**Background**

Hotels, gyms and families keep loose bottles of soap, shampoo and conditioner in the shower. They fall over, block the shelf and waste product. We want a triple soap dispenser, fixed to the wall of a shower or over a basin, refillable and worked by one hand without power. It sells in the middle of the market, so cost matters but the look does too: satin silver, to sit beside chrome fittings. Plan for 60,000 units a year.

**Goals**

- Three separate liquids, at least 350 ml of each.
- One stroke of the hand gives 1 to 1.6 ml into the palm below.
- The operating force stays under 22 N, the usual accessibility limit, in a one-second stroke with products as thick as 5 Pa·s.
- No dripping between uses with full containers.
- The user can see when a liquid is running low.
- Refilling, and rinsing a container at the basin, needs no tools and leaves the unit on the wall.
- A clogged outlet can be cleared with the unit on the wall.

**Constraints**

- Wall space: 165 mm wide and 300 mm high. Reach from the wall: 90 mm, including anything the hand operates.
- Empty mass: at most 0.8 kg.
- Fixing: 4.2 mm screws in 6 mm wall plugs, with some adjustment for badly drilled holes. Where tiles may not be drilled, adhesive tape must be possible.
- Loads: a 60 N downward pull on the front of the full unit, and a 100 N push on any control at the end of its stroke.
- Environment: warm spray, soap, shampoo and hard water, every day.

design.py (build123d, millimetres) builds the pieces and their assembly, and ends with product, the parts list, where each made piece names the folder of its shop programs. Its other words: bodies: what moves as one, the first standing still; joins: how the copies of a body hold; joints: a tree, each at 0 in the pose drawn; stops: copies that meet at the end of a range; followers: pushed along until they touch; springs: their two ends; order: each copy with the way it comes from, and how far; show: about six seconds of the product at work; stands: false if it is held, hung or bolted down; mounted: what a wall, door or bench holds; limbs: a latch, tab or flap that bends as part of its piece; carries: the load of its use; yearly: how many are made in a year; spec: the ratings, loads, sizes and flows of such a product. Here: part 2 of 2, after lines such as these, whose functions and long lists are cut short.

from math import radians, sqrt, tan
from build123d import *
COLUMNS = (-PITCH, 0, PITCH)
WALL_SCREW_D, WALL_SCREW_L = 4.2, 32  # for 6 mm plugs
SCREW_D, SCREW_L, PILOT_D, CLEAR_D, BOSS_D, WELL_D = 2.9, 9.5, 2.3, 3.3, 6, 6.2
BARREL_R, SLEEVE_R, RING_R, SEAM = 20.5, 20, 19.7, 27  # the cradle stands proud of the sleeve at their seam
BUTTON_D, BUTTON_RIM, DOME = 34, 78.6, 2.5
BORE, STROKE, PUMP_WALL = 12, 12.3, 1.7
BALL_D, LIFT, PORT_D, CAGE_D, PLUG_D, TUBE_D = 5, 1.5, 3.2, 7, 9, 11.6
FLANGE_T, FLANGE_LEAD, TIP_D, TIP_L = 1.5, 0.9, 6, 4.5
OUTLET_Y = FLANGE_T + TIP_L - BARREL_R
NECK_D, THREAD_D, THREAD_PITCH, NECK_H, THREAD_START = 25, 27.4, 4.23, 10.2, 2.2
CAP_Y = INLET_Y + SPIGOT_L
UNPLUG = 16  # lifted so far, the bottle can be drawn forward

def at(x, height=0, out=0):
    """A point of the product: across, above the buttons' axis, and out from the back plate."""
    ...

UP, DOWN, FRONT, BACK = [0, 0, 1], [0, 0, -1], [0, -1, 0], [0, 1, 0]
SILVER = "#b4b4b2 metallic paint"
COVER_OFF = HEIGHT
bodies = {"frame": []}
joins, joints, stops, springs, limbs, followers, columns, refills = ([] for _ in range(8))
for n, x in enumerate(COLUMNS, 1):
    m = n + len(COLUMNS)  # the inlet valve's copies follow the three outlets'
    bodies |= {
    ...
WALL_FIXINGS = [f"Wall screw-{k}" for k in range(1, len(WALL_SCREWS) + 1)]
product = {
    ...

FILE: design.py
    "pieces": {
        "Back plate": {"folder": "back_plate", "material": "ABS", "finish": "black plastic"},
        "Chassis": {"folder": "chassis", "material": "ABS", "finish": SILVER},
        "Sleeve": {"folder": "sleeve", "material": "ABS", "finish": SILVER},
        "Cover": {"folder": "cover", "material": "ABS", "finish": SILVER},
        "Window": {"folder": "window", "material": "ABS", "finish": "#46555c translucent plastic"},
        "Button": {"folder": "button", "material": "ABS", "finish": SILVER},
        "Pump body": {"folder": "pump_body", "material": "PP", "finish": "white plastic"},
        "Piston": {"folder": "piston", "material": "acetal (POM)", "finish": "white plastic"},
        "Piston seal": {"folder": "piston_seal", "material": "silicone", "finish": "#c8553c rubber"},
        "Return spring": {"folder": "return_spring", "material": "stainless steel 304", "finish": "stainless steel"},
        "Collar": {"folder": "collar", "material": "acetal (POM)", "finish": "white plastic"},
        "Grommet": {"folder": "grommet", "material": "silicone", "finish": "#c8553c rubber"},
        "Nozzle": {"folder": "nozzle", "material": "PP", "finish": "black plastic"},
        "Valve spring": {"folder": "valve_spring", "material": "stainless steel 304", "finish": "stainless steel"},
        "Valve ball": {"bought": "BALL 5", "material": "stainless steel 316", "finish": "stainless steel"},
        "Cap": {"folder": "cap", "material": "PP", "finish": "black plastic"},
        "Gasket": {"folder": "gasket", "material": "silicone", "finish": "white rubber"},
        "Vent valve": {"folder": "vent_valve", "material": "silicone", "finish": "#c8553c rubber"},  # 30 Shore A
        "Bottle": {"folder": "bottle", "material": "HDPE", "finish": "#f0f0ea translucent plastic"},  # unpigmented, so that the level shows
        "Screw": {"bought": f"TAPPING {SCREW_D}x{SCREW_L}", "material": "stainless steel 304", "finish": "stainless steel"},
        "Wall screw": {"bought": f"TAPPING {WALL_SCREW_D}x{WALL_SCREW_L}", "material": "stainless steel 304", "finish": "stainless steel"}},
    "bodies": bodies, "joins": joins, "joints": joints, "stops": stops, "springs": springs, "limbs": limbs, "followers": followers,
    "order": [{"put": ["Back plate-1"]}, *columns, {"put": WALL_FIXINGS, "from": FRONT, "travel": 90}, *refills],
    "show": [
        *(step for n in (1, 2, 3) for step in (
            {"move": {f"press {n}": STROKE, f"outlet {n}": LIFT}, "seconds": 0.5},
            {"move": {f"press {n}": 0, f"outlet {n}": 0, f"inlet {n}": LIFT}, "seconds": 0.5},
            {"move": {f"inlet {n}": 0}, "seconds": 0.1})),
        {"move": {"cover 3": COVER_OFF}, "seconds": 1},
        {"move": {"bottle 3": UNPLUG}, "seconds": 0.5},
        {"move": {"bottle 3": 0}, "seconds": 0.5},
        {"move": {"cover 3": 0}, "seconds": 1}],
    "stands": False,
    "mounted": ["Back plate-1", *WALL_FIXINGS],  # the screws hold in 6 mm wall plugs, which aren't drawn
    "carries": [{"on": [f"Cover-{n}" for n in (1, 2, 3)], "newtons": 60}],
    "spec": {"size": [150, None, 270],
             "flows": [{"of": "liquid soap", "bar": 0.03, "bore": 3,
                        "in": at(COLUMNS[0], CAP_Y + NECK_H, SEAM), "out": at(COLUMNS[0], OUTLET_Y - TIP_L, SEAM),
                        "open": {"inlet 1": LIFT, "outlet 1": LIFT}, "shut": {"inlet 1": 0, "outlet 1": 0}}],
             # a hand's full force on a button, and the pressure of a hard jab (50 N) on thick soap
             "loads": [{"on": "Button-1", "newtons": 100, "way": BACK, "at": at(COLUMNS[0], 0, BUTTON_RIM + DOME)},
                       {"in": "Pump body-1", "bar": 3.6}],
             "work": [{"drive": f"press {n}", "by": "finger", "out": f"press {n}", "travel": STROKE, "newtons": 6} for n in (1, 2, 3)]},
}
